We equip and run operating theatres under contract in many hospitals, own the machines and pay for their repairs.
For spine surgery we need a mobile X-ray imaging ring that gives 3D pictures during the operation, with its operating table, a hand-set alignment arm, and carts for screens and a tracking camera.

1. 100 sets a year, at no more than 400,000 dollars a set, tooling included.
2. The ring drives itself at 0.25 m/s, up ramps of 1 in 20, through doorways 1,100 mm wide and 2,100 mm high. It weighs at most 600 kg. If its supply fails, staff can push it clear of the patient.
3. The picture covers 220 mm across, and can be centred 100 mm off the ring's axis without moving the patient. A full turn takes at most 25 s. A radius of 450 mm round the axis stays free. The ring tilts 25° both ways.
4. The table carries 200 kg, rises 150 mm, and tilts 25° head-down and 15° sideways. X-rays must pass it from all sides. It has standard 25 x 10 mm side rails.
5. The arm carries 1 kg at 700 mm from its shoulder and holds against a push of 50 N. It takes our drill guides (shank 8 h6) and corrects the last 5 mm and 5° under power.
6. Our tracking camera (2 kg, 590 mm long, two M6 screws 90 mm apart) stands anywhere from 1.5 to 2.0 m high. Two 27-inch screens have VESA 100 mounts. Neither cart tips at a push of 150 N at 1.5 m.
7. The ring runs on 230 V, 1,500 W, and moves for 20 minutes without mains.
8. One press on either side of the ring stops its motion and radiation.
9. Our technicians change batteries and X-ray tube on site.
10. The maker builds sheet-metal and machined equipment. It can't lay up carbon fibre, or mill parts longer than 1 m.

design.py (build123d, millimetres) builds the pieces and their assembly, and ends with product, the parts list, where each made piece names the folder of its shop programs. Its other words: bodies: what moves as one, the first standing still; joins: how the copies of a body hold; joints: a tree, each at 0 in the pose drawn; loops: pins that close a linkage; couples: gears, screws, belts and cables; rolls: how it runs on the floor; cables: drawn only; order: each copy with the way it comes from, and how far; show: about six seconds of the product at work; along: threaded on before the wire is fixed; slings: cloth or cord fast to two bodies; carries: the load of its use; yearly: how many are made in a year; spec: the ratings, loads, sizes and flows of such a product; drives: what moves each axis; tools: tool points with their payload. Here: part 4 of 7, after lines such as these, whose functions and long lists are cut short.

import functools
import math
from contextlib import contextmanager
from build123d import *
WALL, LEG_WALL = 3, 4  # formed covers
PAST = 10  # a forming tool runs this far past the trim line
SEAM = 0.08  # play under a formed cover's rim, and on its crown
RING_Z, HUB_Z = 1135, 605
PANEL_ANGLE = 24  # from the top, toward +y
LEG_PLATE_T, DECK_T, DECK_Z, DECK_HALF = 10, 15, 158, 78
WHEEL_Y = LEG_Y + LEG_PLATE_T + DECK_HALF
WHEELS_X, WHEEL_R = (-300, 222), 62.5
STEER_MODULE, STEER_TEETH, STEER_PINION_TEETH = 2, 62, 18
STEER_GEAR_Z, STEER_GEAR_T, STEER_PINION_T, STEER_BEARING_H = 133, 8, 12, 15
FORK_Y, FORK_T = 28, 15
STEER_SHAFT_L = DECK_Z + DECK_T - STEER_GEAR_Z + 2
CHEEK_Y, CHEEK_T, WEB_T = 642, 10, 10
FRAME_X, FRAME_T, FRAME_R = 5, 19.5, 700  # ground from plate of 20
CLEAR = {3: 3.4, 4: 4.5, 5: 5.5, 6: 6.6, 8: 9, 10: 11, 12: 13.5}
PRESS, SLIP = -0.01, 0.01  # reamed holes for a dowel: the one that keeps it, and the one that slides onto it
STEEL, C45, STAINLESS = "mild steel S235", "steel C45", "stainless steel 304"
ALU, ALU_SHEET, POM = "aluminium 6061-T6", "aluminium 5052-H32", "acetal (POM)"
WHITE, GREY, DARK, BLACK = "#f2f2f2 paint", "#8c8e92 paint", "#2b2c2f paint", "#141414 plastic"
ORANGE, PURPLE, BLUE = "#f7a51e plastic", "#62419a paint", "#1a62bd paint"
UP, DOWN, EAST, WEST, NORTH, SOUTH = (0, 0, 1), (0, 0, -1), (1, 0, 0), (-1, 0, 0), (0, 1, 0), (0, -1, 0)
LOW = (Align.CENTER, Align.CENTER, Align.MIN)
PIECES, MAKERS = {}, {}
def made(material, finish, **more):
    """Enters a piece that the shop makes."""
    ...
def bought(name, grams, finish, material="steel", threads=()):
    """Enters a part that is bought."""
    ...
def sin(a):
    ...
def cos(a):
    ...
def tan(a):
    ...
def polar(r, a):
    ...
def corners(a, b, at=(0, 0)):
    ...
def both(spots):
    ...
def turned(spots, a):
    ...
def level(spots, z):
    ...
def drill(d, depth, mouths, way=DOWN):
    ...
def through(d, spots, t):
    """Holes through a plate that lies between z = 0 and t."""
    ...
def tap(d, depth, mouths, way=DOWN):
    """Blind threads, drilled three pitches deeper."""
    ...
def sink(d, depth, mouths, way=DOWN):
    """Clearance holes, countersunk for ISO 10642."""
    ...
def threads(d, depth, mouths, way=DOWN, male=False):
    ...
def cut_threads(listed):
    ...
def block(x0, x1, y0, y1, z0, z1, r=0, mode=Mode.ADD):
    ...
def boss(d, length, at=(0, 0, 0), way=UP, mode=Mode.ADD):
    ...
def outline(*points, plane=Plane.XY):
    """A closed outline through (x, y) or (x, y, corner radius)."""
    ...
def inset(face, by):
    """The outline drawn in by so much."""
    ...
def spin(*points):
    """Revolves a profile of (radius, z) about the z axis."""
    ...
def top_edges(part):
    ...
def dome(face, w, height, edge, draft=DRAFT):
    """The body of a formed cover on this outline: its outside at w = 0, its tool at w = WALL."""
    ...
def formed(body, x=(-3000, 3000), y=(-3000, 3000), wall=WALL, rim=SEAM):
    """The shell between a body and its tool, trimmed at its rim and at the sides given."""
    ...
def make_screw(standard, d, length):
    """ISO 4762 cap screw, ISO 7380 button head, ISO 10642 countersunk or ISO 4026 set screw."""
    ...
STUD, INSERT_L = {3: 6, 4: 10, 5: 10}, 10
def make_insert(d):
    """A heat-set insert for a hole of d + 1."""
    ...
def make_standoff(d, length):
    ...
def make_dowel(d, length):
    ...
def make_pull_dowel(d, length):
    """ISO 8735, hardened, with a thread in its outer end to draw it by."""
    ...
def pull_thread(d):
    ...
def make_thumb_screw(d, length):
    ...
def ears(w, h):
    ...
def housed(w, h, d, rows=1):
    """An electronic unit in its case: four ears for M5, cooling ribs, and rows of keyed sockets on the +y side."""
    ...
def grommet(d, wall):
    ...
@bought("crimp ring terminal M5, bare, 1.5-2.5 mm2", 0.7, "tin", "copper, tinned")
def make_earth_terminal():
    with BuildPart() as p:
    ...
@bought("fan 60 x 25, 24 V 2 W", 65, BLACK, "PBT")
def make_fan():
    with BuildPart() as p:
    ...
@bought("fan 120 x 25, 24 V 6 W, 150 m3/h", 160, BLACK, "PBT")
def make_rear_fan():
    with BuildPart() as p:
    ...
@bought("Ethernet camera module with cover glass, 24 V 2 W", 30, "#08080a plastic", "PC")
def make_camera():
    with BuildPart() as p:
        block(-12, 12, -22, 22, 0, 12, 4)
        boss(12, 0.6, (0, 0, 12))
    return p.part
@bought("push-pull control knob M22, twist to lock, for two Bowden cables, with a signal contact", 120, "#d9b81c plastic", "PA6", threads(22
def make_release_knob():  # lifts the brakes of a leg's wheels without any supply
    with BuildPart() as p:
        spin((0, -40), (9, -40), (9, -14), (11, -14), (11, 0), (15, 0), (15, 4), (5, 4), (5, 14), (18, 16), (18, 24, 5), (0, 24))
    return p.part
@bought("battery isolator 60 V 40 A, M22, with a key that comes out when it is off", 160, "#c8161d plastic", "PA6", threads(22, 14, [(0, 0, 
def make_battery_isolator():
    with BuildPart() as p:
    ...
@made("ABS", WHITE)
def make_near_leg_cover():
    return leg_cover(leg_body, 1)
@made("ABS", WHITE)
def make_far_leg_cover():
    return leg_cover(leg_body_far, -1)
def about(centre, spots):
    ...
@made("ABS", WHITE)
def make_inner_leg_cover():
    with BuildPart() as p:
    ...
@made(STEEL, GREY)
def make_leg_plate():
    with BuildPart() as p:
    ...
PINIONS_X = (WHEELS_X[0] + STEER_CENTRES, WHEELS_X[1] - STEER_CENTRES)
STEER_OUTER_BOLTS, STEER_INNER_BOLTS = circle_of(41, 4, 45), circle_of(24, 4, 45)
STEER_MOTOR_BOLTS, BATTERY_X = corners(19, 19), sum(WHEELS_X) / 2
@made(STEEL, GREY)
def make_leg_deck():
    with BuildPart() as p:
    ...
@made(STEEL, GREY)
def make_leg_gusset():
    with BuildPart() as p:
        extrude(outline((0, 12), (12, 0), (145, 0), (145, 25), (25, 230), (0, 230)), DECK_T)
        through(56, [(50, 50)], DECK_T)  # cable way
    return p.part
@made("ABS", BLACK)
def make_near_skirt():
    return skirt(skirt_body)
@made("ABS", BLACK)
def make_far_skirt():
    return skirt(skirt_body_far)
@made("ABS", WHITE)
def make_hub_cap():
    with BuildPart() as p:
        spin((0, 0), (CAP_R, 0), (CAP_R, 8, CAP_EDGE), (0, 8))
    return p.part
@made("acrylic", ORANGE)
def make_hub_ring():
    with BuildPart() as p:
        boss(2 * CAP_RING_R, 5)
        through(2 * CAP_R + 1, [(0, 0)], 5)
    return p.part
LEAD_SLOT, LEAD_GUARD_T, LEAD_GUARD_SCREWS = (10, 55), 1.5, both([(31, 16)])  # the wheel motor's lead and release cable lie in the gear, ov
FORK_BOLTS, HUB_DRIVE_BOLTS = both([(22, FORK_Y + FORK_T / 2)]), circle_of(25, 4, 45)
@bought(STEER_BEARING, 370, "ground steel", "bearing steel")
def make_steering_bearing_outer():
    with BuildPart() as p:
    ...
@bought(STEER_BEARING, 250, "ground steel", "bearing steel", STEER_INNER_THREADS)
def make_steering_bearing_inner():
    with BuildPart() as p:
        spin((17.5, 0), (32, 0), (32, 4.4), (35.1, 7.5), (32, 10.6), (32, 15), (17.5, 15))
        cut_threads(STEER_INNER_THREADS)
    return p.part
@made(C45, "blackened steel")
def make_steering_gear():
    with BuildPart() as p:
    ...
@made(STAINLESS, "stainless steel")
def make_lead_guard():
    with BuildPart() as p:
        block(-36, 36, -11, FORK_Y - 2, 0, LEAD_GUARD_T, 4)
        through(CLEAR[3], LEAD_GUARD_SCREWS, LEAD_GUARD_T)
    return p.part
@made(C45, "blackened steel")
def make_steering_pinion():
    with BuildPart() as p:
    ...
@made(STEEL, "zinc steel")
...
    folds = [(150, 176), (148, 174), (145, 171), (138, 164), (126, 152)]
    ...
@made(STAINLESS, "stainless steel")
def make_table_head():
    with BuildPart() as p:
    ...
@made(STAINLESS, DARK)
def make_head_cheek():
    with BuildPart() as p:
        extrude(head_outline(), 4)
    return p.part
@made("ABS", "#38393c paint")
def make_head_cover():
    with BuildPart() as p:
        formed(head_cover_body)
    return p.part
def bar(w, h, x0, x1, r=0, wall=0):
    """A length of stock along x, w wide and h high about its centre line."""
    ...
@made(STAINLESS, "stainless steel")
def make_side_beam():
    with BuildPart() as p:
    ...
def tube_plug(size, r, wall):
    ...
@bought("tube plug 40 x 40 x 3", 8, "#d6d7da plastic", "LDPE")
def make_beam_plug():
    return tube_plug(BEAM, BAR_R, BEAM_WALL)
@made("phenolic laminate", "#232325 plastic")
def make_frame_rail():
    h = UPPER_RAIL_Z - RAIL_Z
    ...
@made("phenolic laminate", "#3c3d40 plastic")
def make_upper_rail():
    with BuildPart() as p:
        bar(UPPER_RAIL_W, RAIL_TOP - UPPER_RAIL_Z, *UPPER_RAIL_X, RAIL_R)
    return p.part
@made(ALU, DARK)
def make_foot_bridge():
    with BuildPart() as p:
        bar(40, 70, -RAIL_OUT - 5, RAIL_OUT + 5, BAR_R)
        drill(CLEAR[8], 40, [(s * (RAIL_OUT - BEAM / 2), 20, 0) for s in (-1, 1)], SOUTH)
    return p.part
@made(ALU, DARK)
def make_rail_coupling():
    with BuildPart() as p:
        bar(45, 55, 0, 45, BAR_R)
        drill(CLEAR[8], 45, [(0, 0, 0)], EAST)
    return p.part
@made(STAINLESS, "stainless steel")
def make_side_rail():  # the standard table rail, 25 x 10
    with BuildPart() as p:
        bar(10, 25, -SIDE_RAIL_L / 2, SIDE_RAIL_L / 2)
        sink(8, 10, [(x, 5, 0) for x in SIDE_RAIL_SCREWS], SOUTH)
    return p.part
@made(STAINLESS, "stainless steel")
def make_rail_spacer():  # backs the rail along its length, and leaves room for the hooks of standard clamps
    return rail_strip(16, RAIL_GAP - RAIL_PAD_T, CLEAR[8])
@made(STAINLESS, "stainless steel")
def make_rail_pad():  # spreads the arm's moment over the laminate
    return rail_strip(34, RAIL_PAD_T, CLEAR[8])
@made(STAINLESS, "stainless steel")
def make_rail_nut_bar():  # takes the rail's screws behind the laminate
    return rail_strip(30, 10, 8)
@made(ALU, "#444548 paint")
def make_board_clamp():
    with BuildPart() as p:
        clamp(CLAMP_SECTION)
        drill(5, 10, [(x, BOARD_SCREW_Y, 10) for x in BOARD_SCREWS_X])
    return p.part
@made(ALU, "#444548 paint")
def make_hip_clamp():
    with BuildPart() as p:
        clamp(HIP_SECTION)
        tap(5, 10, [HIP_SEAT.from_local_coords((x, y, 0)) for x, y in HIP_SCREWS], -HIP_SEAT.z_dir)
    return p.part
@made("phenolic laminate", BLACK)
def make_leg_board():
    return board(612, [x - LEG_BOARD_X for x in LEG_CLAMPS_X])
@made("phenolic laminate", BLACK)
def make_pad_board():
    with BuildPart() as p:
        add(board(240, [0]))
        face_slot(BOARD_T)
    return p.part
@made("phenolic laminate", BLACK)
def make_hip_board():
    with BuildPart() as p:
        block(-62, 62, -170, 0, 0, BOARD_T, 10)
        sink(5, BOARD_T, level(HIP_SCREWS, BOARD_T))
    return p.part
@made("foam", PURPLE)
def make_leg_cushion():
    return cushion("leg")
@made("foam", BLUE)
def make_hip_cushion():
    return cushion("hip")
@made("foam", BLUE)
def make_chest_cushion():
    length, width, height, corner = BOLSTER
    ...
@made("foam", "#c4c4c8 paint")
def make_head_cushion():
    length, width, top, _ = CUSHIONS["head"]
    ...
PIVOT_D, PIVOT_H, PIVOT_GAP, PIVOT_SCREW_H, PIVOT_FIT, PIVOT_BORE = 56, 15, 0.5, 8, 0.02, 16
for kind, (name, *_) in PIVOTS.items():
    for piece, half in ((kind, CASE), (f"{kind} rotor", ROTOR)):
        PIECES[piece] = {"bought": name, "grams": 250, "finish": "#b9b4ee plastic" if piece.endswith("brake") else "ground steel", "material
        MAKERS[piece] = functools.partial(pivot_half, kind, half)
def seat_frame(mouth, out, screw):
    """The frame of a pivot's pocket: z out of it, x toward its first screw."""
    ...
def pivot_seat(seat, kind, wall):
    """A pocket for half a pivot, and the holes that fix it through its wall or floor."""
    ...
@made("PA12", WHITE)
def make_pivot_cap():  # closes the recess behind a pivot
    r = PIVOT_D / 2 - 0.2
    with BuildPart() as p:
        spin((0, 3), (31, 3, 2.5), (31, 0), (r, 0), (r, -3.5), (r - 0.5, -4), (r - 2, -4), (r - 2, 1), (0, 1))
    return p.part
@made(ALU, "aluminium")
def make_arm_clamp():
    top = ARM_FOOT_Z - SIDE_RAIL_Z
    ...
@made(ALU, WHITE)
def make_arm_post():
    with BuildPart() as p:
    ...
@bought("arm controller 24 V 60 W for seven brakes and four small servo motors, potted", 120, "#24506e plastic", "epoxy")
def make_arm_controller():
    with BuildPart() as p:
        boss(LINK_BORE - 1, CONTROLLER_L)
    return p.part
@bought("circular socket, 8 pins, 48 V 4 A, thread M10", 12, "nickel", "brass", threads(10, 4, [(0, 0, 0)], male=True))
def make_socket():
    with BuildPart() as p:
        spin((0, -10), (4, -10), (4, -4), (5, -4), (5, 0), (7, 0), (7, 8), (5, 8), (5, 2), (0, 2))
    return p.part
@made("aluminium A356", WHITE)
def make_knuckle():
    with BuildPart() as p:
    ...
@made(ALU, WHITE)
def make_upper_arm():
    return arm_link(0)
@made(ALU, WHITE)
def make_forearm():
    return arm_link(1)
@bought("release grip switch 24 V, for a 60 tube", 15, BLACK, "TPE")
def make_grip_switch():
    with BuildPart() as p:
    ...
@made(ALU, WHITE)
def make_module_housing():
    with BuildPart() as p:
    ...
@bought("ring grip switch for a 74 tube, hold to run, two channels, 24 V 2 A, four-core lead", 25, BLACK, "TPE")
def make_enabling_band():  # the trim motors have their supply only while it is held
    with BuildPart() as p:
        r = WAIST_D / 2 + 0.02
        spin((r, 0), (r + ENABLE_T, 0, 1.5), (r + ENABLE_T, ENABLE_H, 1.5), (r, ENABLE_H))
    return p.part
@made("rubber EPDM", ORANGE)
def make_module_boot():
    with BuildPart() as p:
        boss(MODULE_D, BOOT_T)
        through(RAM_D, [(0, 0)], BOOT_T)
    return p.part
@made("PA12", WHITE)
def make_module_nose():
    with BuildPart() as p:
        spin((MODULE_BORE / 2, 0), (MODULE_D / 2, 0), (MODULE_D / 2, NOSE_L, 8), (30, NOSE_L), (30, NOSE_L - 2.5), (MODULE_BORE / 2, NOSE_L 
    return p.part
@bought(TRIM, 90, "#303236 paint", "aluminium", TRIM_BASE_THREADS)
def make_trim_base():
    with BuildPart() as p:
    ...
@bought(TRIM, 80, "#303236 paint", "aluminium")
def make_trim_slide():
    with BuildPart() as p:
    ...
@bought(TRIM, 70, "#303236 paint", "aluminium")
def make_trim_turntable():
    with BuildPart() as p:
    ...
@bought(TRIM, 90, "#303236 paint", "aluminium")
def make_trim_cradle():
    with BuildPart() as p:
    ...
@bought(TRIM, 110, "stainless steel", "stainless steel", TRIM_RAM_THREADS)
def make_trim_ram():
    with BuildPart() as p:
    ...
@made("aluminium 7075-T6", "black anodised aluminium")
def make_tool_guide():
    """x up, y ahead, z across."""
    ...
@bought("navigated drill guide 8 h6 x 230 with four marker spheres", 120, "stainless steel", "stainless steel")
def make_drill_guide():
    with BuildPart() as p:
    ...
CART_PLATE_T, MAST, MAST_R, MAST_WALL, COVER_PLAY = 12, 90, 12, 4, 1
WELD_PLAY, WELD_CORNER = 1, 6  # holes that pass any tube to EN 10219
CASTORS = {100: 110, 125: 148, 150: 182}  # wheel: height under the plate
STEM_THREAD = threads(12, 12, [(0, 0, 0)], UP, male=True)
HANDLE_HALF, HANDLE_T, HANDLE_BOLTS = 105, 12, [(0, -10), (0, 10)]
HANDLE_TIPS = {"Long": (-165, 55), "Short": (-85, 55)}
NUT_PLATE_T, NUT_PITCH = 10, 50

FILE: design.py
def castor_stem():
    with BuildPart() as p:
        spin((0, -26), (12, -26), (12, -20), (8, -20), (8, -8), (26, -8), (26, 0), (6, 0), (6, 12), (0, 12))
    return p.part


def castor(d):
    r, trail, axle = d / 2, 0.25 * d, d / 2 - CASTORS[d]
    with BuildPart() as p:
        for s in (-1, 1):
            wheel = Plane((trail, s * 0.14 * d, axle), z_dir=(0, s, 0))
            revolve(wheel * outline((0, 0), (r, 0, 4), (r, 0.18 * d, 4), (r - 14, 0.18 * d), (r - 17, 0.14 * d), (14, 0.14 * d), (12, 0.18 * d), (0, 0.18 * d), plane=Plane.XZ), Axis(wheel.origin, wheel.z_dir))
        boss(0.86 * d, 0.28 * d, (trail, -0.14 * d, axle), NORTH)
        boss(0.27 * d, -axle - 8.2, (0, 0, axle))
        block(trail, trail + r + 14, -0.1 * d, 0.1 * d, axle + 0.2 * d, axle + 0.27 * d, 4)  # brake pedal
        drill(16.4, 14, [(0, 0, -8)])
        drill(24.4, 6.4, [(0, 0, -19.8)])
    return p.part


def castor_name(d):
    return f"medical twin-wheel castor {d} with brake, stem M12"


@bought(castor_name(100), 80, DARK, "steel", STEM_THREAD)
def make_small_castor_stem():
    return castor_stem()


@bought(castor_name(100), 500, "#2c2d2f plastic", "PA6")
def make_small_castor():
    return castor(100)


@bought(castor_name(125), 80, DARK, "steel", STEM_THREAD)
def make_medium_castor_stem():
    return castor_stem()


@bought(castor_name(125), 800, "#2c2d2f plastic", "PA6")
def make_medium_castor():
    return castor(125)


@bought(castor_name(150), 80, DARK, "steel", STEM_THREAD)
def make_large_castor_stem():
    return castor_stem()


@bought(castor_name(150), 1100, "#2c2d2f plastic", "PA6")
def make_large_castor():
    return castor(150)


def upright(size, r, z0, z1):
    """Square tube along z."""
    block(-size / 2, size / 2, -size / 2, size / 2, z0, z1, r)
    block(MAST_WALL - size / 2, size / 2 - MAST_WALL, MAST_WALL - size / 2, size / 2 - MAST_WALL, z0, z1, r - MAST_WALL, Mode.SUBTRACT)


def square_hole(size, r, t, play):
    half = size / 2 + play
    block(-half, half, -half, half, 0, t, r, Mode.SUBTRACT)


def weld_hole(size, t):
    """The tube lies against two of its sides."""
    low, high = -size / 2 - 0.1, size / 2 + WELD_PLAY
    block(low, high, low, high, 0, t, WELD_CORNER, Mode.SUBTRACT)


BLOCK_SCREWS, BLOCK_SCREW_H, BLOCK_PLAY = (-24, 24), 16, 1.2


@made(ALU, "aluminium")
def make_pivot_block():  # is screwed to one wall in a mast's end, and clears the others
    half = MAST / 2 - MAST_WALL
    with BuildPart() as p:
        block(BLOCK_PLAY - half, half, BLOCK_PLAY - half, half - BLOCK_PLAY, -25, 0, 10)
        pivot_seat(Plane.XY, "Screen swivel", half - PIVOT_D / 2)
        drill(20, 25, [(0, 0, 0)])
        tap(5, 10, [(half, y, -BLOCK_SCREW_H) for y in BLOCK_SCREWS], WEST)
    return p.part


def pivot_block_holes(end, way):
    drill(CLEAR[8], 6, [(MAST / 2, 0, end + way * PIVOT_SCREW_H)], WEST)
    drill(CLEAR[5], 6, [(MAST / 2, y, end + way * BLOCK_SCREW_H) for y in BLOCK_SCREWS], WEST)


RIVET_NUT_D, RIVET_NUT_HEAD = 9, 1.5  # the head is sunk, so that the handle bears on the column


@bought("blind rivet nut M6, countersunk head, sheet 3-5.5, steel", 4.7, "zinc steel", "steel", threads(6, 6.5, [(0, 0, -10)]))
def make_rivet_nut():
    r = RIVET_NUT_D / 2
    with BuildPart() as p:
        spin((3.6, -0.1), (r + RIVET_NUT_HEAD - 0.1, -0.1), (r, -RIVET_NUT_HEAD), (r, -16.1), (r - 0.4, -16.5), (3, -16.5), (3, -10), (3.6, -10))
    return p.part


@made(STEEL, "zinc steel")
def make_nut_plate():  # gives the thread behind a tube's thin wall
    with BuildPart() as p:
        block(-NUT_PITCH / 2 - 7, NUT_PITCH / 2 + 7, -10, 10, 0, NUT_PLATE_T, 3)
        through(6, both([(NUT_PITCH / 2, 0)]), NUT_PLATE_T)
    return p.part


HANDLE_BAR_HOLES = (NUT_PITCH / 2, MAST / 2 + HANDLE_T / 2)


@made(ALU, WHITE)
def make_handle_bridge():
    with BuildPart() as p:
        bar(25, 40, -HANDLE_HALF, HANDLE_HALF, BAR_R)
        drill(CLEAR[6], 25, [(s * x, 12.5, 0) for x in HANDLE_BAR_HOLES for s in (-1, 1)], SOUTH)
        for s in (-1, 1):
            tap(5, 12, [(s * HANDLE_HALF, 0, z) for _, z in HANDLE_BOLTS], (-s, 0, 0))
    return p.part


def handle_arm(kind, upper, lower):
    x, y = HANDLE_TIPS[kind]
    with BuildPart() as p:
        extrude(outline((20, -24, 15), (20, 24, 15), upper, (x - 19, y + 19, 16), (x - 19, y - 19, 16), lower, (-25, -24, 20)), HANDLE_T)
        through(CLEAR[5], [*HANDLE_BOLTS, (x, y)], HANDLE_T)
    return p.part


@made(ALU, WHITE)
def make_long_handle_arm():
    return handle_arm("Long", (-70, 55, 150), (-85, 22, 150))


@made(ALU, WHITE)
def make_short_handle_arm():
    return handle_arm("Short", (-35, 64, 80), (-50, 24, 40))


@made(POM, BLACK)
def make_handle_grip():
    with BuildPart() as p:
        boss(28, 2 * HANDLE_HALF, (0, 0, -HANDLE_HALF))
        for s in (-1, 1):
            tap(5, 12, [(0, 0, s * HANDLE_HALF)], (0, 0, -s))
    return p.part


# ---------------------------------------------------------------- display cart: x and y from its mast
DISPLAY_AT, DISPLAY_HEADING = (-1158, 1431), 3
DISPLAY_CENTRE, DISPLAY_CASTORS = (-75, 0), corners(315, 360)
CABINET, CABINET_X, CABINET_TOP, CABINET_SHELF_T = (400, 440), -50, 700, 8
DISPLAY_DECK, DISPLAY_MAST_TOP = CASTORS[125] + CART_PLATE_T, 1300
LEG_ROOT, LEG_REACH = 290, math.hypot(315, 360)
CABINET_SCREWS, TUB_POSTS = corners(70, 70), corners(90, 100, (CABINET_X, 0))
DISPLAY_BALLAST = (-190, -15, -150, 150, 100)  # x, y and thickness
ARCH_BOLTS, ARCH_LUG = both([(NUT_PITCH / 2, 1242)]), (-232, 945)
CART_UNITS_Y, CART_EARTH_AT, CART_SUPPLY = (-130, 140), (90, 130), (120, 110, 70, 2)
CART_SOCKETS = {"mains": 0, "tracker": -70, "arm": 70}  # along the cabinet's back
ARM_STOP_AT = (70, -135)  # on the cabinet's top, on the side of the table
CABINET_VENTS = [(y, z) for z in (45, 440) for y in range(-120, 121, 20)]  # in its back
SCREEN, SCREEN_DEPTH, SCREEN_HEADING = (700, 455), 45, -18
SCREENS_AT, SCREEN_FOLD = [(-188, 1535), (582, 1372)], (197, -50, 1453)
FOLD_D, FOLD_TAIL, SCREEN_BEAM_L, SCREEN_BEAM_Y = 70, 45, 405, -MAST / 2 - BEAM / 2
SCREEN_MAST_L, SCREEN_LEAD_Z, MAST_LEAD_Z, GROMMET_D = 190, 110, DISPLAY_DECK + 60, 20
VESA = corners(50, 50)  # VESA 100, M4


def cart_leg_outline(root):
    return outline((root, -55), (LEG_REACH + 38, -38, 30), (LEG_REACH + 38, 38, 30), (root, 55))


def leg_places():
    return [Pos(*DISPLAY_CENTRE) * Rot(0, 0, math.degrees(math.atan2(y, x))) for x, y in DISPLAY_CASTORS]


def cabinet_outline():
    return outline(*[(CABINET_X + x, y, 70) for x, y in [corners(CABINET[0] / 2, CABINET[1] / 2)[k] for k in (0, 2, 3, 1)]])


@made(STEEL, DARK)
def make_display_base():
    with BuildPart() as p:
        with BuildSketch():
            add([cabinet_outline(), *(place * cart_leg_outline(150) for place in leg_places())])
        extrude(amount=CART_PLATE_T)
        through(12, about(DISPLAY_CENTRE, DISPLAY_CASTORS), CART_PLATE_T)
        through(5, [*TUB_POSTS, CART_EARTH_AT], CART_PLATE_T)
        for y, size in zip(CART_UNITS_Y, (COMPUTER, CART_SUPPLY)):
            through(5, about((CABINET_X, y), turned(ears(*size[:2]), 90)), CART_PLATE_T)
        through(50, [(0, 0)], CART_PLATE_T)
    return p.part


@functools.cache
def cart_leg_body(w):
    with BuildPart(mode=Mode.PRIVATE) as p:
        extrude(inset(cart_leg_outline(LEG_ROOT - 40), w - PAST * tan(4)).moved(Pos(0, 0, -PAST)), 110, taper=4)
        split(bisect_by=Plane((LEG_ROOT, 0, 78), z_dir=(sin(7), 0, cos(7))).offset(-w), keep=Keep.BOTTOM)
        fillet(p.faces().sort_by(Axis.Z)[-1].edges().sort_by(Axis.X)[1:], 10 - w)
    return p.part


@made("ABS", DARK)
def make_cart_leg_cover():
    with BuildPart() as p:
        formed(cart_leg_body, x=(LEG_ROOT, 3000))
    return p.part


@made(STEEL, DARK)
def make_display_ballast():  # lies in the tub, and keeps the cart up when it is leant on with the screens swung out
    with BuildPart() as p:
        block(*DISPLAY_BALLAST[:4], 0, DISPLAY_BALLAST[4], 30)
        through(16, TUB_POSTS[:2], DISPLAY_BALLAST[4])  # the tub's standoffs pass
    return p.part


def cart_tub_body(w):
    return dome(inset(cabinet_outline(), 40), w, 118, 16, 8)


@made("ABS", DARK)
def make_cart_tub():
    with BuildPart() as p:
        formed(cart_tub_body)
        through(CLEAR[5], TUB_POSTS, 130)
    return p.part


def cabinet_back(y, z=130):
    return Plane((CABINET_X + CABINET[0] / 2 - z * tan(1.2), y, z), z_dir=(cos(1.2), 0, sin(1.2)))


@bought("medical power supply 230 V to 24 V 300 W, with fused outputs, and an Ethernet switch that powers its ports with 48 V", 1300, "zinc steel")
def make_cart_supply():
    return housed(*CART_SUPPLY)


@bought("locking panel socket for Ethernet and power, 48 V 4 A, M22", 35, "nickel", "brass", threads(22, 14, [(0, 0, 0)], male=True))
def make_data_socket():
    with BuildPart() as p:
        spin((0, -28), (9, -28), (9, -14), (11, -14), (11, 0), (14, 0), (14, 4), (8, 4), (8, -8), (0, -8))
    return p.part


def cabinet_body(w):
    return dome(cabinet_outline(), w, CABINET_TOP - DISPLAY_DECK, 40, 1.2)


@made("ABS", WHITE)
def make_cabinet():
    with BuildPart() as p:
        formed(cabinet_body)
        square_hole(MAST, MAST_R, 600, COVER_PLAY)
        drill(22.5, 6, [cabinet_back(y).offset(1).origin for y in CART_SOCKETS.values()], -cabinet_back(0).z_dir)
        drill(9, 6, [cabinet_back(*spot).offset(1).origin for spot in CABINET_VENTS], -cabinet_back(0).z_dir)
        through(CLEAR[5], CABINET_SCREWS, 600)
        through(22.5, [ARM_STOP_AT], 600)
    return p.part


@made(STEEL, WHITE)
def make_display_mast():
    with BuildPart() as p:
        upright(MAST, MAST_R, DISPLAY_DECK, DISPLAY_MAST_TOP)
        drill(CLEAR[6], MAST, [(x, MAST / 2, z) for x, z in ARCH_BOLTS], SOUTH)
        drill(GROMMET_D, 6, [(-MAST / 2, 0, MAST_LEAD_Z)], EAST)
        pivot_block_holes(DISPLAY_MAST_TOP, -1)
    return p.part


@made(STEEL, WHITE)
def make_cabinet_shelf():  # welded from below
    with BuildPart() as p:
        block(-85, 85, -85, 85, 0, CABINET_SHELF_T, 10)
        weld_hole(MAST, CABINET_SHELF_T)
        through(5, CABINET_SCREWS, CABINET_SHELF_T)
    return p.part


@made(ALU, "#d6d7da paint")
def make_arch():
    x, z = ARCH_LUG
    with BuildPart() as p:
        extrude(outline((-238, CABINET_TOP + 1), (-188, CABINET_TOP + 1), (-160, 1060, 300), (-40, 1205, 40), (35, 1205, 20), (35, 1280, 20), (-50, 1280, 90), (-195, 1095, 250),
                        (x + 14, z + 22), (x, z + 22), (x, z - 22), (x + 10, z - 30)), HANDLE_T)
        through(CLEAR[6], ARCH_BOLTS, HANDLE_T)
        tap(6, 14, [(x, z, HANDLE_T / 2)], EAST)
    return p.part


def spine_body(w, hand=1):
    points = [(-215, CABINET_TOP - 50, 20), (20, CABINET_TOP - 50, 20), (20, 1240, 20), (-50, 1240, 60), (-182, 1070, 400)]
    return dome(outline(*[(hand * x, z, r) for x, z, r in points]), w, MAST / 2, 12, 4)


def spine_body_far(w):
    return spine_body(w, -1)


@made("ABS", WHITE)
def make_near_spine_cover():
    with BuildPart() as p:
        formed(spine_body, x=(-3000, -MAST / 2 - SEAM), y=(CABINET_TOP + 0.5, 3000))
    return p.part


@made("ABS", WHITE)
def make_far_spine_cover():
    with BuildPart() as p:
        formed(spine_body_far, x=(MAST / 2 + SEAM, 3000), y=(CABINET_TOP + 0.5, 3000))
    return p.part


@made(ALU, WHITE)
def make_screen_mast():
    with BuildPart() as p:
        upright(MAST, MAST_R, 0, SCREEN_MAST_L)
        pivot_block_holes(0, 1)
        drill(GROMMET_D, 6, [(0, MAST / 2, SCREEN_LEAD_Z)], SOUTH)
    return p.part


@bought("tube plug 90 x 90 x 4", 40, "#f2f2f2 plastic", "LDPE")
def make_mast_plug():
    return tube_plug(MAST, MAST_R, MAST_WALL)


@bought("rubber grommet for a 20 hole in a wall of 4", 3, BLACK, "rubber")
def make_grommet():
    return grommet(GROMMET_D, MAST_WALL)


@made(ALU, WHITE)
def make_screen_beam():
    with BuildPart() as p:
        bar(BEAM, BEAM, 0, SCREEN_BEAM_L, BAR_R, BEAM_WALL)
    return p.part


@made(ALU, WHITE)
def make_screen_knuckle():
    with BuildPart() as p:
        boss(FOLD_D, BEAM, way=DOWN)
        block(-FOLD_TAIL, 0, -FOLD_D / 2, FOLD_D / 2, -BEAM, 0)
        pivot_seat(Plane.XY, "Screen hinge", (FOLD_D - PIVOT_D) / 2)
    return p.part


@made(ALU, WHITE)
def make_screen_plate():
    with BuildPart() as p:
        block(-62, 62, -122, 62, 0, 5, 10)
        through(CLEAR[4], VESA, 5)
    return p.part


def screen_outline(by):
    a, b = SCREEN[0] / 2 - by, SCREEN[1] / 2 - by
    return outline(*[(x, y, 22 - by) for x, y in ((-a, -b), (a, -b), (a, b), (-a, b))])


def screen_shell_body(w):
    return dome(screen_outline(2), w, SCREEN_DEPTH, 14, 8)


@made("ABS", WHITE)
def make_screen_shell():
    with BuildPart() as p:
        formed(screen_shell_body)
        through(CLEAR[4], VESA, 50)
        through(20, [(90, 0)], 50)  # cable way
    return p.part


def screen_frame(by, window, t):
    with BuildPart() as p:
        extrude(screen_outline(by), t)
        block(-window[0], window[0], -window[1], window[1], 0, t, 2, Mode.SUBTRACT)
    return p.part


@made("acrylic", ORANGE)
def make_screen_rim():
    return screen_frame(0, (325, 203), 5)


@made("ABS", WHITE)
def make_screen_bezel():
    return screen_frame(8, (311, 189), 2)


PANEL_VESA_THREADS = threads(4, 10, level(VESA, SCREEN_DEPTH - WALL))


@bought("open-frame touch display 27 inch, 24 V 50 W, VESA 100", 5500, "#0b0b0d plastic", "glass", PANEL_VESA_THREADS)
def make_display():
    with BuildPart() as p:
        block(-323, 323, -201, 201, -4.8, 20, 4)
        block(-70, 70, -150, 150, 20, SCREEN_DEPTH - WALL, 10)
        cut_threads(PANEL_VESA_THREADS)
    return p.part


# ---------------------------------------------------------------- camera cart: x forward from its column
CAMERA_CART_AT, CAMERA_CART_HEADING = (-2765, 1124), -52
FRONT_CASTORS, REAR_CASTORS = [(378, -206), (378, 206)], [(-190, -344), (-190, 344)]
COLUMN, COLUMN_R, COLUMN_STEP, MAST_FOOT, CAMERA_MAST_TOP = 100, 14, 1355, 1200, 1680
FORK_TOP, BALLAST_T, KEEL_T, HANDLE_Z = CASTORS[100] + CART_PLATE_T, 60, 80, 925
COLUMN_BOLTS_Z, COLUMN_SOCKET_Z = (1252, 1252 + NUT_PITCH), 560
COLUMN_WEIGHT = (80, 80, 400)
BOOM_BLOCK_L, BOOM_BLOCK_LEAD, BOOM_BLOCK_SCREWS, BOND_LINE = 110, 2, (35, 95), 0.15
BOOM_HEADING, BOOM_PIVOT, BOOM_L, BOOM_SLOPE, BOOM_W, BOOM_T, SHOULDER_T = -20, (110, 145), 715, 38.5, 106, 48, 70
BOOM_SLOPES, PLATE_T, SHOULDER_WEB = (-30, 50), 20, 8
FACE_FLOOR = PLATE_T - PIVOT_H
# a link keeps the head level, and a gas spring carries the boom at every slope; their studs stand round the pivots
STUD_R, LINK_ANGLE, SPRING_ANGLE, SPRING_AT, STUD_D, EYE_D, EYE_T, EYE_Z = 40, 100, -78, (278.6, -10.5), 12, 8, 10, 27
# at the upper stop the spring has its free length: it goes on and comes off there, while an M6 screw in the lock hole holds the boom
LOCK_R = 44
HEAD_PAN, HEAD_LOW, HEAD_TOP, PAN_BLOCK, PAN_Y = 140, -82, 95, (92, 25), -82
CAMERA_HEADING, CAMERA_DIP, CAMERA_DIPS, TILT_AT, TILT_REACH = -44, 30, (-15, 105), (120, -35), 16
LENS_X, LENS_HALF, HOOD_SEAM = 256, 32, 125


def mirrored(half):
    return outline(*half, *[(q[0], -q[1], *q[2:]) for q in half[::-1]])


def fork_outline():
    return mirrored([(-95, 95, 20), (100, 125, 200), (400, 255, 30), (425, 180, 30), (215, 70, 60)])


def wing_outline():
    return mirrored([(-85, 70, 120), (-245, 355, 30), (-175, 395, 30), (0, 105, 60), (85, 85, 30)])


@made(STEEL, DARK)
def make_fork_plate():
    with BuildPart() as p:
        extrude(fork_outline(), CART_PLATE_T)
        through(12, FRONT_CASTORS, CART_PLATE_T)
    return p.part


@made(STEEL, DARK)
def make_wing_plate():
    with BuildPart() as p:
        extrude(wing_outline(), CART_PLATE_T)
        through(12, REAR_CASTORS, CART_PLATE_T)
        weld_hole(COLUMN, CART_PLATE_T)
    return p.part


@made(STEEL, DARK)
def make_ballast():
    with BuildPart() as p:
        block(-85, 125, -85, 85, 0, BALLAST_T, 25)
        block(-58, 58, -58, 58, 0, BALLAST_T, COLUMN_R, Mode.SUBTRACT)
    return p.part


@made(STEEL, DARK)
def make_keel_weight():  # with the column's weight, it keeps the cart up under a push of 150 N at 1.5 m, the boom swung out
    with BuildPart() as p:
        extrude(mirrored([(-90, 90, 25), (100, 118, 200), (206, 162, 25)]), KEEL_T)
    return p.part


@made(STEEL, DARK)
def make_column_weight():
    with BuildPart() as p:
        Box(*COLUMN_WEIGHT, align=LOW)
    return p.part


def fork_cover_body(w):
    return dome(fork_outline(), w, 32, 12, 8)


def wing_cover_body(w):
    return dome(wing_outline(), w, 43, 12, 8)


@made("ABS", DARK)
def make_fork_cover():
    with BuildPart() as p:
        formed(fork_cover_body, x=(127, 3000))
    return p.part


@made("ABS", DARK)
def make_wing_cover():
    with BuildPart() as p:
        formed(wing_cover_body)
        square_hole(COLUMN, COLUMN_R, 60, COVER_PLAY)
    return p.part


@made(STEEL, WHITE)
def make_camera_column():
    with BuildPart() as p:
        upright(COLUMN, COLUMN_R, FORK_TOP, COLUMN_STEP)
        nuts = [(-COLUMN / 2, s * HANDLE_BAR_HOLES[0], HANDLE_Z) for s in (-1, 1)]
        drill(RIVET_NUT_D, 6, nuts, EAST)
        add([Solid.make_cone(RIVET_NUT_D / 2 + RIVET_NUT_HEAD, RIVET_NUT_D / 2, RIVET_NUT_HEAD, Plane(q, z_dir=EAST)) for q in nuts], mode=Mode.SUBTRACT)
        drill(CLEAR[6], 6, [(-COLUMN / 2, 0, z) for z in COLUMN_BOLTS_Z], EAST)
        drill(10, 6, [(-COLUMN / 2, 0, COLUMN_SOCKET_Z)], EAST)
    return p.part


@made(ALU, WHITE)
def make_camera_mast():
    with BuildPart() as p:
        upright(MAST, MAST_R, MAST_FOOT, CAMERA_MAST_TOP)
        drill(CLEAR[6], 6, [(-MAST / 2, 0, z) for z in COLUMN_BOLTS_Z], EAST)
        for s in (-1, 1):
            drill(CLEAR[8], 6, [(0, s * MAST / 2, CAMERA_MAST_TOP - z) for z in (PIVOT_SCREW_H, *BOOM_BLOCK_SCREWS)], (0, -s, 0))
    return p.part


@made(ALU, "aluminium")
def make_boom_block():  # fills the mast's end; bonded to all four walls with epoxy, and screwed to two opposite ones
    half = MAST / 2 - MAST_WALL - BOND_LINE
    with BuildPart() as p:
        block(-half, half, -half, half, -BOOM_BLOCK_L, 0, 10)
        fillet(p.faces().sort_by(Axis.Z)[0].edges(), BOOM_BLOCK_LEAD)
        pivot_seat(Plane.XY, "Boom swivel", half - PIVOT_D / 2)
        drill(24, BOOM_BLOCK_L, [(0, 0, 0)])
        for s in (-1, 1):
            tap(8, 16, [(0, s * half, -z) for z in BOOM_BLOCK_SCREWS], (0, -s, 0))
    return p.part

BOOM_HANDLE_AT, BOOM_HANDLE_D, BOOM_HANDLE = (-45, 95), 22, (3, 50, 86, 250)  # straight, radius, angle, straight
HANDLE_ROOT, HANDLE_WALL = 19.5, 2


SHOULDER_SEATS = seat_frame((0, 0, -SHOULDER_T / 2), SOUTH, WEST), Plane((*BOOM_PIVOT, 0))
SHOULDER_STUDS = about(BOOM_PIVOT, [polar(STUD_R, a) for a in (LINK_ANGLE, SPRING_ANGLE)])
RECESS_DEEP, SHOULDER_WALL = SHOULDER_T - PIVOT_H - SHOULDER_WEB, (SHOULDER_T - PIVOT_D) / 2


@made(ALU, WHITE)
def make_boom_shoulder():
    """x along the boom, y up; z = 0 is the face that the boom lies against."""
    (x, y), r, middle = BOOM_PIVOT, BOOM_W / 2, -SHOULDER_T / 2
    with BuildPart() as p:
        extrude(outline((-45, 0, 4), (45, 0, 4), (45, 62, 30), (x + r, y - r - 14, r), (x + r, y + r, r), (60, y + r, 70), (-45, 125, 25)), -SHOULDER_T)
        pivot_seat(SHOULDER_SEATS[0], "Boom swivel", SHOULDER_WALL)
        pivot_seat(SHOULDER_SEATS[1], "Boom hinge", SHOULDER_WEB)
        drill(PIVOT_D, RECESS_DEEP, [(x, y, -SHOULDER_T)], UP)
        drill(STUD_D + PRESS, PLATE_T + 2, level(SHOULDER_STUDS, 0))
        tap(6, 14, level(about(BOOM_PIVOT, [polar(LOCK_R, BOOM_SLOPES[1])]), 0))
        drill(25, y - 5, [(0, 0, middle)], NORTH)  # cable ways
        drill(12, x + 6, [(x, y, 2 - SHOULDER_T)], (-x, -15, -middle))
        drill(BOOM_HANDLE_D + 0.25, 20, [(*BOOM_HANDLE_AT, middle)], EAST)
    return p.part


def boom_handle_path():
    first, radius, angle, last = BOOM_HANDLE
    with BuildLine(mode=Mode.PRIVATE) as path:
        lead = Line((HANDLE_ROOT, 0), (-first, 0))
        turn = JernArc(lead @ 1, lead % 1, radius, angle)
        PolarLine(turn @ 1, last, direction=turn % 1)
    return path.wire()


@made(STAINLESS, WHITE)
def make_boom_handle():
    path = boom_handle_path()
    with BuildPart() as p:
        with BuildSketch(Plane.YZ.offset(HANDLE_ROOT)):
            Circle(BOOM_HANDLE_D / 2)
            Circle(BOOM_HANDLE_D / 2 - HANDLE_WALL, mode=Mode.SUBTRACT)
        sweep(path=path)
    return p.part


@bought("tube plug for a round tube 22 x 2, ribbed", 2, BLACK, "TPE")
def make_handle_plug():
    r = BOOM_HANDLE_D / 2
    with BuildPart() as p:
        spin((0, -10), (r - HANDLE_WALL - 0.5, -10), (r - HANDLE_WALL + 0.2, -8), (r - HANDLE_WALL + 0.2, 0), (r, 0), (r, 5, 4), (0, 5))
    return p.part


BOOM_SEATS = [seat_frame((x, 0, 0), DOWN, EAST) for x in (0, BOOM_L)]
BOOM_POCKETS, BOOM_POCKET = [(62, SPRING_AT[0] - 22), (SPRING_AT[0] + 22, BOOM_L - 62)], (82, 12, 17)  # ends; width, corner, depth
BOOM_POSTS = [(-38, 0), (SPRING_AT[0], -38), (BOOM_L + 38, 0)]


def boom_outline():
    with BuildSketch(mode=Mode.PRIVATE) as s:
        with Locations((BOOM_L / 2, 0)):
            SlotCenterToCenter(BOOM_L, BOOM_W)
    return s.sketch.face()


def stud_slots():
    """The studs swing in these; the ends of the first are the boom's stops."""
    slots = []
    for x, angle, spare in ((0, LINK_ANGLE, -0.7), (0, SPRING_ANGLE, 1), (BOOM_L, LINK_ANGLE, 1)):
        with BuildSketch(mode=Mode.PRIVATE) as s:
            with BuildLine(mode=Mode.PRIVATE):
                arc = CenterArc((x, 0), STUD_R, angle - BOOM_SLOPES[1] - spare, BOOM_SLOPES[1] - BOOM_SLOPES[0] + 2 * spare)
            SlotArc(arc, STUD_D + 1)
        slots.append(s.sketch.face())
    return slots


@made(ALU, WHITE)
def make_boom():
    width, r, depth = BOOM_POCKET
    with BuildPart() as p:
        extrude(boom_outline(), PLATE_T)
        for x0, x1 in BOOM_POCKETS:
            block(x0, x1, -width / 2, width / 2, PLATE_T - depth, PLATE_T, r, Mode.SUBTRACT)
        for slot in stud_slots():
            extrude(slot, PLATE_T, dir=UP, mode=Mode.SUBTRACT)
        for seat in BOOM_SEATS:
            pivot_seat(seat, "Boom hinge", FACE_FLOOR)
        through(STUD_D + PRESS, [SPRING_AT], PLATE_T)
        through(CLEAR[6], [(LOCK_R, 0)], PLATE_T)
        tap(4, 12, level(BOOM_POSTS, PLATE_T))
    return p.part


def boom_cover_body(w):
    return dome(boom_outline(), w, BOOM_T - PLATE_T, 10, 3)


@made("ABS", WHITE)
def make_boom_cover():
    with BuildPart() as p:
        formed(boom_cover_body)
        through(CLEAR[4], BOOM_POSTS, BOOM_T)
    return p.part


STUD_THREAD_L = 9


def boom_stud(foot):
    """Pressed in from the height foot above the shoulder's face."""
    r, neck, top = STUD_D / 2 + 0.01, EYE_D / 2 - 0.015, EYE_Z + EYE_T + 0.3
    with BuildPart() as p:
        spin((0, foot), (r - 0.6, foot), (r, foot + 1), (r, EYE_Z), (neck, EYE_Z), (neck, top - 0.4), (neck - 0.4, top), (0, top))
        tap(4, STUD_THREAD_L, [(0, 0, top)])
    return p.part


@made("alloy steel 42CrMo4", "blackened steel")
def make_long_stud():
    return boom_stud(-PLATE_T)


@made("alloy steel 42CrMo4", "blackened steel")
def make_short_stud():
    return boom_stud(PIVOT_GAP)


@bought("large or penny washer ISO7093 M4, 12 x 1, zinc steel", 0.8, "zinc steel")
def make_large_washer():
    with BuildPart() as p:
        boss(12, 1)
        through(4.3, [(0, 0)], 1)
    return p.part


@made(ALU, "aluminium")
def make_level_link():
    with BuildPart() as p:
        with BuildSketch():
            with Locations((BOOM_L / 2, 0)):
                SlotCenterToCenter(BOOM_L, 2 * EYE_D)
        extrude(amount=EYE_T)
        through(EYE_D + 0.03, [(0, 0), (BOOM_L, 0)], EYE_T)
    return p.part


GAS_SPRING, SPRING_L, SPRING_STROKE = "gas spring with eyes 10/22, stroke 100, length 304, 1000 N", 304, 100


def spring_eye():
    boss(2 * EYE_D, EYE_T, (0, 0, -EYE_T / 2))
    block(0, 24, -6.4, 6.4, -EYE_T / 2, EYE_T / 2)
    drill(8.1, EYE_T, [(0, 0, EYE_T / 2)])


@bought(GAS_SPRING, 148, "black paint")
def make_gas_spring():
    with BuildPart() as p:
        spring_eye()
        boss(22, 153, (24, 0, 0), EAST)
        drill(10.1, 147, [(177, 0, 0)], WEST)
    return p.part


@bought(GAS_SPRING, 113, "chrome")
def make_gas_spring_rod():
    with BuildPart() as p:
        spring_eye()
        boss(10, 148, (24, 0, 0), EAST)
    return p.part


# the head: x ahead, y up, from the boom's upper pivot
PAN_TOP, PAN_SEAT = PAN_Y + PAN_BLOCK[1], seat_frame((HEAD_PAN, PAN_Y, -SHOULDER_T / 2), SOUTH, UP)
PAN_SCREWS, HOOD_SCREWS = [(HEAD_PAN + x, -PLATE_T / 2) for x in (-37, 37)], [(HEAD_PAN + x, PAN_Y + 12) for x in (-27, 27)]
HOOD_REAR, HOOD_WALL, HOOD_PLAY = 62, 2.5, 0.2


@made(ALU, WHITE)
def make_head_arm():
    r, nose = BOOM_W / 2, HEAD_PAN + PAN_BLOCK[0] / 2
    with BuildPart() as p:
        extrude(outline((-r, -r, r - 1), (70, -r, 20), (80, PAN_TOP), (nose, PAN_TOP), (nose, PAN_TOP + 25, 10), (80, PAN_TOP + 45, 40), (22, r + 3, 45), (-r, r + 3, r - 1)), -PLATE_T)
        pivot_seat(Plane.XY, "Boom hinge", FACE_FLOOR)
        drill(STUD_D + PRESS, PLATE_T, [(*polar(STUD_R, LINK_ANGLE), 0)])
        tap(6, 16, [(x, PAN_TOP, z) for x, z in PAN_SCREWS], NORTH)
    return p.part


PAN_FRAME = Plane(PAN_SEAT.origin, x_dir=EAST, z_dir=SOUTH)


@made(ALU, WHITE)
def make_pan_block():  # z down from the head's floor
    length, t = PAN_BLOCK
    spot = PAN_FRAME.to_local_coords
    with BuildPart() as p:
        block(-length / 2, length / 2, -SHOULDER_T / 2, SHOULDER_T / 2, -t, 0, 4)
        pivot_seat(seat_frame((0, 0, 0), UP, NORTH), "Pan hinge", t - PIVOT_H)
        sink(6, t, [spot(Vector(x, PAN_Y, z)) for x, z in PAN_SCREWS])
        for z, way in ((0, SOUTH), (-SHOULDER_T, NORTH)):
            tap(4, 8, [spot(Vector(x, y, z)) for x, y in HOOD_SCREWS], way)
    return p.part


@made("PA12", WHITE)
def make_head_hood():
    side = outline((HOOD_REAR, HEAD_LOW, 8), (222, HEAD_LOW, 14), (208, HEAD_TOP - 8, 20), (HOOD_REAR, HEAD_TOP, 12))
    neck = outline((-45, -45, 44), (HOOD_REAR + 20, -45), (HOOD_REAR + 20, 45), (-45, 45, 44))
    far, arm, length = -SHOULDER_T - HOOD_PLAY, -PLATE_T - HOOD_PLAY, PAN_BLOCK[0] + 1
    with BuildPart() as p:
        extrude(side.moved(Pos(0, 0, far - HOOD_WALL)), SHOULDER_T + 2 * (HOOD_PLAY + HOOD_WALL), dir=UP)
        fillet(top_edges(p), 4)
        extrude(neck.moved(Pos(0, 0, arm)), arm - far + HOOD_WALL, dir=DOWN)
        fillet(p.faces().sort_by(Axis.Z)[0].edges(), 2)
        extrude(inset(side, HOOD_WALL).moved(Pos(0, 0, far)), SHOULDER_T + 2 * HOOD_PLAY, dir=UP, mode=Mode.SUBTRACT)
        extrude(inset(neck, HOOD_WALL).moved(Pos(0, 0, arm)), arm - far, dir=DOWN, mode=Mode.SUBTRACT)
        block(HOOD_REAR, HEAD_PAN, HEAD_LOW, 14, arm, HOOD_PLAY, mode=Mode.SUBTRACT)  # it slides down over arm and block
        block(HEAD_PAN - length / 2, HEAD_PAN + length / 2, HEAD_LOW, PAN_TOP, far, HOOD_PLAY, mode=Mode.SUBTRACT)
        drill(CLEAR[4], SHOULDER_T + 10, level(HOOD_SCREWS, 5))
        drill(10, 20, [(205, 0, -SHOULDER_T / 2)], EAST)  # the cable loops out to the camera
        for face in (HOOD_PLAY + HOOD_WALL, far - HOOD_WALL):  # seams
            block(HOOD_SEAM - 0.75, HOOD_SEAM + 0.75, HEAD_LOW, HEAD_TOP, face - 0.6, face + 0.6, mode=Mode.SUBTRACT)
    return p.part


def camera_plane():
    """The camera's back, from the tilt axis: x along its bar, z the way it looks."""
    look = Plane((0, 0, 0), x_dir=NORTH, z_dir=(cos(CAMERA_DIP), 0, -sin(CAMERA_DIP)))
    return Plane(look.from_local_coords((0, -8, TILT_REACH)), x_dir=NORTH, z_dir=look.z_dir)


CAMERA_BOLTS, TILT_SCREWS = both([(45, -8)]), [(-12, -12), (-12, 12)]
TRACKER_THREADS = threads(6, 10, level(CAMERA_BOLTS, 0), UP) + threads(8, 14, [(0, -42, 25)], NORTH)
YOKE_SEAT = seat_frame((0, 0, 0), UP, NORTH)


@made(ALU, "#c9cacd paint")
def make_camera_yoke():
    with BuildPart() as p:
        extrude(mirrored([(-35, 35, 34), (20, 35, 40), (60, 21, 40), (TILT_AT[0] + 10, 21, 4)]), PLATE_T, dir=DOWN)
        pivot_seat(YOKE_SEAT, "Pan hinge", FACE_FLOOR)
        sink(6, PLATE_T, level(about((TILT_AT[0], 0), TILT_SCREWS), 0))
    return p.part


TILT_MOUNT, TILT_MOUNT_H = "tilt mount with a constant-torque hinge, 3 N m", -TILT_AT[1] - PLATE_T
TILT_MOUNT_THREADS = threads(6, 12, level(TILT_SCREWS, TILT_MOUNT_H))


@bought(TILT_MOUNT, 130, "#8c8e92 paint", "zinc", TILT_MOUNT_THREADS)
def make_tilt_mount():
    with BuildPart() as p:
        block(-22, 0, -20, 20, 0, TILT_MOUNT_H, 2)
        boss(20, 40, (0, -20, 0), NORTH)
        boss(8, 64, (0, -32, 0), NORTH)
        cut_threads(TILT_MOUNT_THREADS)
    return p.part


@bought(TILT_MOUNT, 120, "#8c8e92 paint", "zinc")
def make_tilt_mount_plate():
    axis = camera_plane().to_local_coords(Vector())
    with BuildPart() as p:
        block(-55, 55, -18, axis.Y + 10, -5, 0, 4)
        for x in (-32, 20.1):
            block(x, x + 11.9, axis.Y - 10, axis.Y + 10, axis.Z, -5)
            boss(20, 11.9, (x, axis.Y, axis.Z), EAST)
        drill(8.05, 64, [(-32, axis.Y, axis.Z)], EAST)
        drill(CLEAR[6], 5, level(CAMERA_BOLTS, 0))
    return p.part


TRACKER = "infrared stereo tracking camera, 590 long, 48 V over Ethernet"


def tracker_section(x, z0=0):
    depth, half = 98 - 22 * (x / 295) ** 2, 42 - 5 * (x / 295) ** 2
    return Plane.YZ.offset(x) * outline((-half, z0, 14), (half, z0, 14), (half, depth, 8), (-half, depth, 8))


@bought(TRACKER, 1700, "#f2f2f2 plastic", "PC", TRACKER_THREADS)
def make_tracking_camera():
    with BuildPart() as p:
        loft([tracker_section(x) for x in (-295, 0, 295)])
        block(-222, 222, -34, 34, 80, 110, 8, Mode.SUBTRACT)
        for s in (-1, 1):
            block(s * LENS_X - LENS_HALF, s * LENS_X + LENS_HALF, -31, 31, 66, 110, 20, Mode.SUBTRACT)
        boss(30, 2, (0, -40, 25), SOUTH)
        cut_threads(TRACKER_THREADS)
    return p.part


@bought(TRACKER, 60, ORANGE, "PC")
def make_tracker_face():
    with BuildPart() as p:
        block(-221.8, 221.8, -33.8, 33.8, 80, 110, 8)
        add(Solid.make_loft([tracker_section(x).moved(Pos(0, 0, 1.5)).outer_wire() for x in (-295, 0, 295)]), mode=Mode.INTERSECT)
    return p.part


@bought(TRACKER, 60, "#222226 plastic", "PC")
def make_tracker_lens():
    with BuildPart() as p:
        block(0.2 - LENS_HALF, LENS_HALF - 0.2, -30.8, 30.8, 66, 85, 20)
        drill(36, 4, [(0, 0, 85)])
    return p.part


@bought("cylindrical grip 30 x 140 with stud M8", 90, BLACK, "PA6", threads(8, 12, [(0, 0, 0)], male=True))
def make_camera_grip():
    with BuildPart() as p:
        spin((0, -12), (4, -12), (4, 0), (13, 0), (15, 12), (15, 140, 5), (0, 140))
    return p.part


# ---------------------------------------------------------------- where the pieces stand, and the order in which they go together
PLACES, BODIES = {}, {"base": []}
JOINS, JOINTS, DRIVES, COUPLES, LOOPS, SLINGS, CABLES = [], [], [], [], [], [], []
ORDER = []
BENCHES = [ORDER]
HERE = Location()


def place_of(where):
    return where.location if isinstance(where, Plane) else where


def rounded(v):
    return [round(c, 4) + 0 for c in Vector(v)]

class Site:
    """A frame on one of the bodies."""

    def __init__(self, body, place=HERE):
        self.body, self.place = body, place_of(place)

    def at(self, place=HERE, body=None):
        return Site(body or self.body, self.place * place_of(place))

    def point(self, *p):
        return (self.place * Pos(*p)).position

    def spot(self, *p):
        return self.body, self.point(*p)

    def spots(self, *points):
        return [self.spot(*p) for p in points]

    def way(self, v):
        return self.point(*v) - self.point(0, 0, 0)

    def copy(self, piece, place=HERE):
        PLACES.setdefault(piece, []).append(self.place * place_of(place))
        name = f"{piece}-{len(PLACES[piece])}"
        BODIES.setdefault(self.body, []).append(name)
        return name

    def step(self, names, side=UP, travel=200):
        """These come from the side given, or lie down first."""
        BENCHES[-1].append({"put": names, "from": rounded(self.way(side).normalized()), "travel": travel} if BENCHES[-1] else {"put": names})
        return names

    def put(self, piece, place=HERE, side=UP, travel=200):
        return self.step([self.copy(piece, place)], side, travel)[0]

    def screws(self, standard, d, length, seats, side=UP, beyond=2):
        """Screws whose heads look to that side."""
        piece = f"{SCREW_NAMES[standard]} M{d}x{length}"
        PIECES[piece] = {"bought": f"{standard} M{d}x{length}"}
        if standard == FLUSH and length > 100:
            PIECES[piece] = {"bought": f"long countersunk screw {d} x {length}, steel 10.9", "grams": 53, "finish": "blackened steel", "material": "steel",
                             "threads": threads(d, 28, [(0, 0, -length)], UP, male=True)}
        MAKERS.setdefault(piece, functools.partial(make_screw, standard, d, length))
        return self.step([self.copy(piece, Plane(seat, z_dir=side)) for seat in seats], side, length + beyond)

    def standoffs(self, d, length, seats, side=UP):
        piece = f"Standoff M{d}x{length}"
        PIECES[piece] = {"bought": f"hexagon standoff M{d} x {length}, male and female", "grams": round(0.017 * d * d * length), "finish": "zinc steel", "material": "steel",
                         "threads": threads(d, STUD[d], [(0, 0, 0)], male=True) + threads(d, STUD[d] + 2, [(0, 0, length)])}
        MAKERS.setdefault(piece, functools.partial(make_standoff, d, length))
        return self.step([self.copy(piece, Plane(seat, z_dir=side)) for seat in seats], side, STUD[d] + 2)

    def dowels(self, d, length, tips, host, side=UP, pull=False):
        """Parallel pins whose outer ends look to that side, pressed into their host."""
        piece = f"Dowel {d}x{length}"
        PIECES[piece] = {"bought": f"ISO2338 {d}x{length}"}
        if pull:
            PIECES[piece] = {"bought": f"parallel pin {d} m6 x {length} with extraction thread, hardened, to ISO 8735", "grams": 3, "finish": "ground steel", "material": "steel", "threads": pull_thread(d)}
        MAKERS.setdefault(piece, functools.partial(make_pull_dowel if pull else make_dowel, d, length))
        join("press", host, *self.step([self.copy(piece, Plane(tip, z_dir=-Vector(side))) for tip in tips], side, length + 2))

    def thumb_screws(self, d, length, seats, side=UP):
        piece = f"Thumb screw M{d}x{length}"
        PIECES[piece] = {"bought": f"star grip screw M{d} x {length}, stainless stud", "grams": round(0.4 * d * d), "finish": BLACK, "material": "stainless steel",
                         "threads": threads(d, length, [(0, 0, 0)], male=True)}
        MAKERS.setdefault(piece, functools.partial(make_thumb_screw, d, length))
        return self.step([self.copy(piece, Plane(seat, z_dir=side)) for seat in seats], side, length + 2)

    def plug(self, piece, tube, mouth, out):
        join("press", self.put(piece, Plane(mouth, z_dir=out), out, 15), tube)

    def inserts(self, d, seats, host):
        piece = f"Insert M{d}"
        PIECES[piece] = {"bought": f"INSERT M{d}x{INSERT_L}"}
        MAKERS.setdefault(piece, functools.partial(make_insert, d))
        join("press", host, *self.step([self.copy(piece, Pos(seat)) for seat in seats], UP, INSERT_L + 2))

    def earth(self):
        """An earth wire's ring on a screw of its own, on bare metal."""
        self.put("Earth terminal", travel=20)
        self.screws(CAP, 5, 10, [(0, 0, 0.8)])
        return self

    def unit(self, piece, size, place):
        """An electronic unit on its four ears."""
        site = self.at(place)
        site.put(piece)
        site.screws(CAP, 5, 10, level(ears(*size[:2]), 3), beyond=200)
        site.size = size
        return site

    def joint(self, name, on, span=None, axis=UP, kind="hinge", **more):
        """This site's body moves about, or along, an axis through its origin."""
        JOINTS.append({"name": name, "type": kind, "on": on.body, "moves": self.body, "at": rounded(self.point(0, 0, 0)), "axis": rounded(self.way(axis)),
                       **({"range": list(span)} if span else {}), **more})
        return name

    @contextmanager
    def aside(self, name, side=UP, travel=200):
        """What is put within is built on the bench, and then comes from the side given."""
        BENCHES.append([])
        yield
        steps = BENCHES.pop()
        BENCHES[-1].append({"group": name, "steps": steps})
        if any("put" in step for step in BENCHES[-1]):
            self.step([f"@{name}"], side, travel)
        else:
            BENCHES[-1].append({"put": [f"@{name}"]})


CAP, BUTTON, FLUSH, GRUB = "ISO4762", "ISO7380", "ISO10642", "ISO4026"
SCREW_NAMES = {CAP: "Cap screw", BUTTON: "Button screw", FLUSH: "Countersunk screw", GRUB: "Set screw"}
SIDES = {-1: "near", 1: "far"}
FLIP = Rot(180, 0, 0)


def join(how, first, *others):
    JOINS.extend([first, other, how] for other in others)


def drive(joint, by, rated, peak, speed, brake=True):
    DRIVES.append({"joint": joint, "by": by, "rated": rated, "peak": peak, "speed": speed, "brake": brake})


def couple(follows, driver, ratio, between, **more):
    COUPLES.append({"follows": follows, "drive": driver, "ratio": ratio, "between": between, **more})


def slab(s, y, t):
    """For a plate drawn in x and z that lies from y to y + t on the side s."""
    return Plane.XZ.offset(y if s < 0 else -y - t)


def facing(s, y, x=0, z=0):
    """A frame on the side s whose z looks outward and whose y looks up."""
    return Plane((x, s * y, z), x_dir=(-s, 0, 0), z_dir=(0, s, 0))


def across(s, x):
    """A frame whose z looks along s times the room's x, and whose y looks up."""
    return Plane((x, 0, 0), x_dir=(0, s, 0), z_dir=(s, 0, 0))


def copies(piece):
    shape = MAKERS[piece]()
    return [place * shape for place in PLACES[piece]]


ROOM, SADDLE = Site("base"), Site("ring")
RING = SADDLE.at(Plane((0, 0, RING_Z), x_dir=NORTH, z_dir=EAST))
WEB_FRONT, WEB_REAR = SADDLE.at(across(-1, -WEB_T / 2)), SADDLE.at(across(1, WEB_T / 2))
FRONT, REAR = RING.at(Pos(0, 0, FRAME_X) * Rot(0, 180, 0)), RING.at(Pos(0, 0, FRAME_X + FRAME_T))
SOURCE = Site("source rotor")
PANEL = RING.at(Rot(0, 0, -PANEL_ANGLE), "panel rotor")
SITES, WHEELS = {}, []


def wheel_unit(s, k):
    name = f"{SIDES[s]} {('front', 'rear')[k]}"
    post = ROOM.at(Pos(WHEELS_X[k], s * WHEEL_Y, 0) * Rot(0, 0, 90 - 90 * s))
    fork = post.at(body=f"{name} fork")
    race = Pos(0, 0, DECK_Z - STEER_BEARING_H)
    post.step([post.copy("Steering bearing outer", race), fork.copy("Steering bearing inner", race)], DOWN)
    post.at(race).screws(CAP, 5, 20, level(STEER_OUTER_BOLTS, 5.5), DOWN)

    seat = ROOM.at(Pos(PINIONS_X[k], s * WHEEL_Y, DECK_Z + DECK_T))
    shaft = seat.at(Rot(0, 0, 90 * s), f"{name} steering pinion")
    motor = seat.step([seat.copy("Steering motor", Rot(0, 0, 180 * k)), shaft.copy("Steering motor shaft")], UP, 60)
    seat.screws(CAP, 5, 25, level(STEER_MOTOR_BOLTS, -DECK_T), DOWN)

    axle = fork.at(facing(1, 0, z=WHEEL_R))
    with fork.aside(f"{name} fork", DOWN):
        gear = fork.put("Steering gear", Pos(0, 0, STEER_GEAR_Z))
        axle.put("Wheel fork", Pos(0, 0, FORK_Y), SOUTH)
        fork.screws(FLUSH, 8, 20, level(FORK_BOLTS, STEER_GEAR_Z + STEER_GEAR_T))
    fork.screws(FLUSH, 5, 20, level(STEER_INNER_BOLTS, STEER_GEAR_Z), DOWN)
    fork.put("Lead guard", Pos(0, 0, STEER_GEAR_Z - LEAD_GUARD_T), DOWN)
    fork.screws(BUTTON, 3, 8, level(LEAD_GUARD_SCREWS, STEER_GEAR_Z - LEAD_GUARD_T), DOWN)
    pinion = shaft.put("Steering pinion", Pos(0, 0, -STEER_SHAFT_L), DOWN)
    shaft.screws(GRUB, 4, 6, [(12.2, 0, 17 - STEER_SHAFT_L)], EAST)

    wheel = axle.at(body=f"{name} wheel")
    hub = axle.step([axle.copy("Wheel motor"), wheel.copy("Wheel")], SOUTH)
    axle.screws(CAP, 6, 25, level(HUB_DRIVE_BOLTS, FORK_Y + FORK_T))

    steer = fork.joint(f"{name} steering", ROOM, (-90, 90))
    couple(shaft.joint(shaft.body, ROOM), steer, -STEER_TEETH / STEER_PINION_TEETH, [pinion, gear])
    drive(steer, motor, 25, 50, 30)
    drive(wheel.joint(wheel.body, fork, axis=(0, 0, s)), hub, 20, 50, 275)
    WHEELS.append([wheel.body, hub[1]])
    SITES[name] = (seat.at(Rot(0, 0, 180 * k)), post, fork)
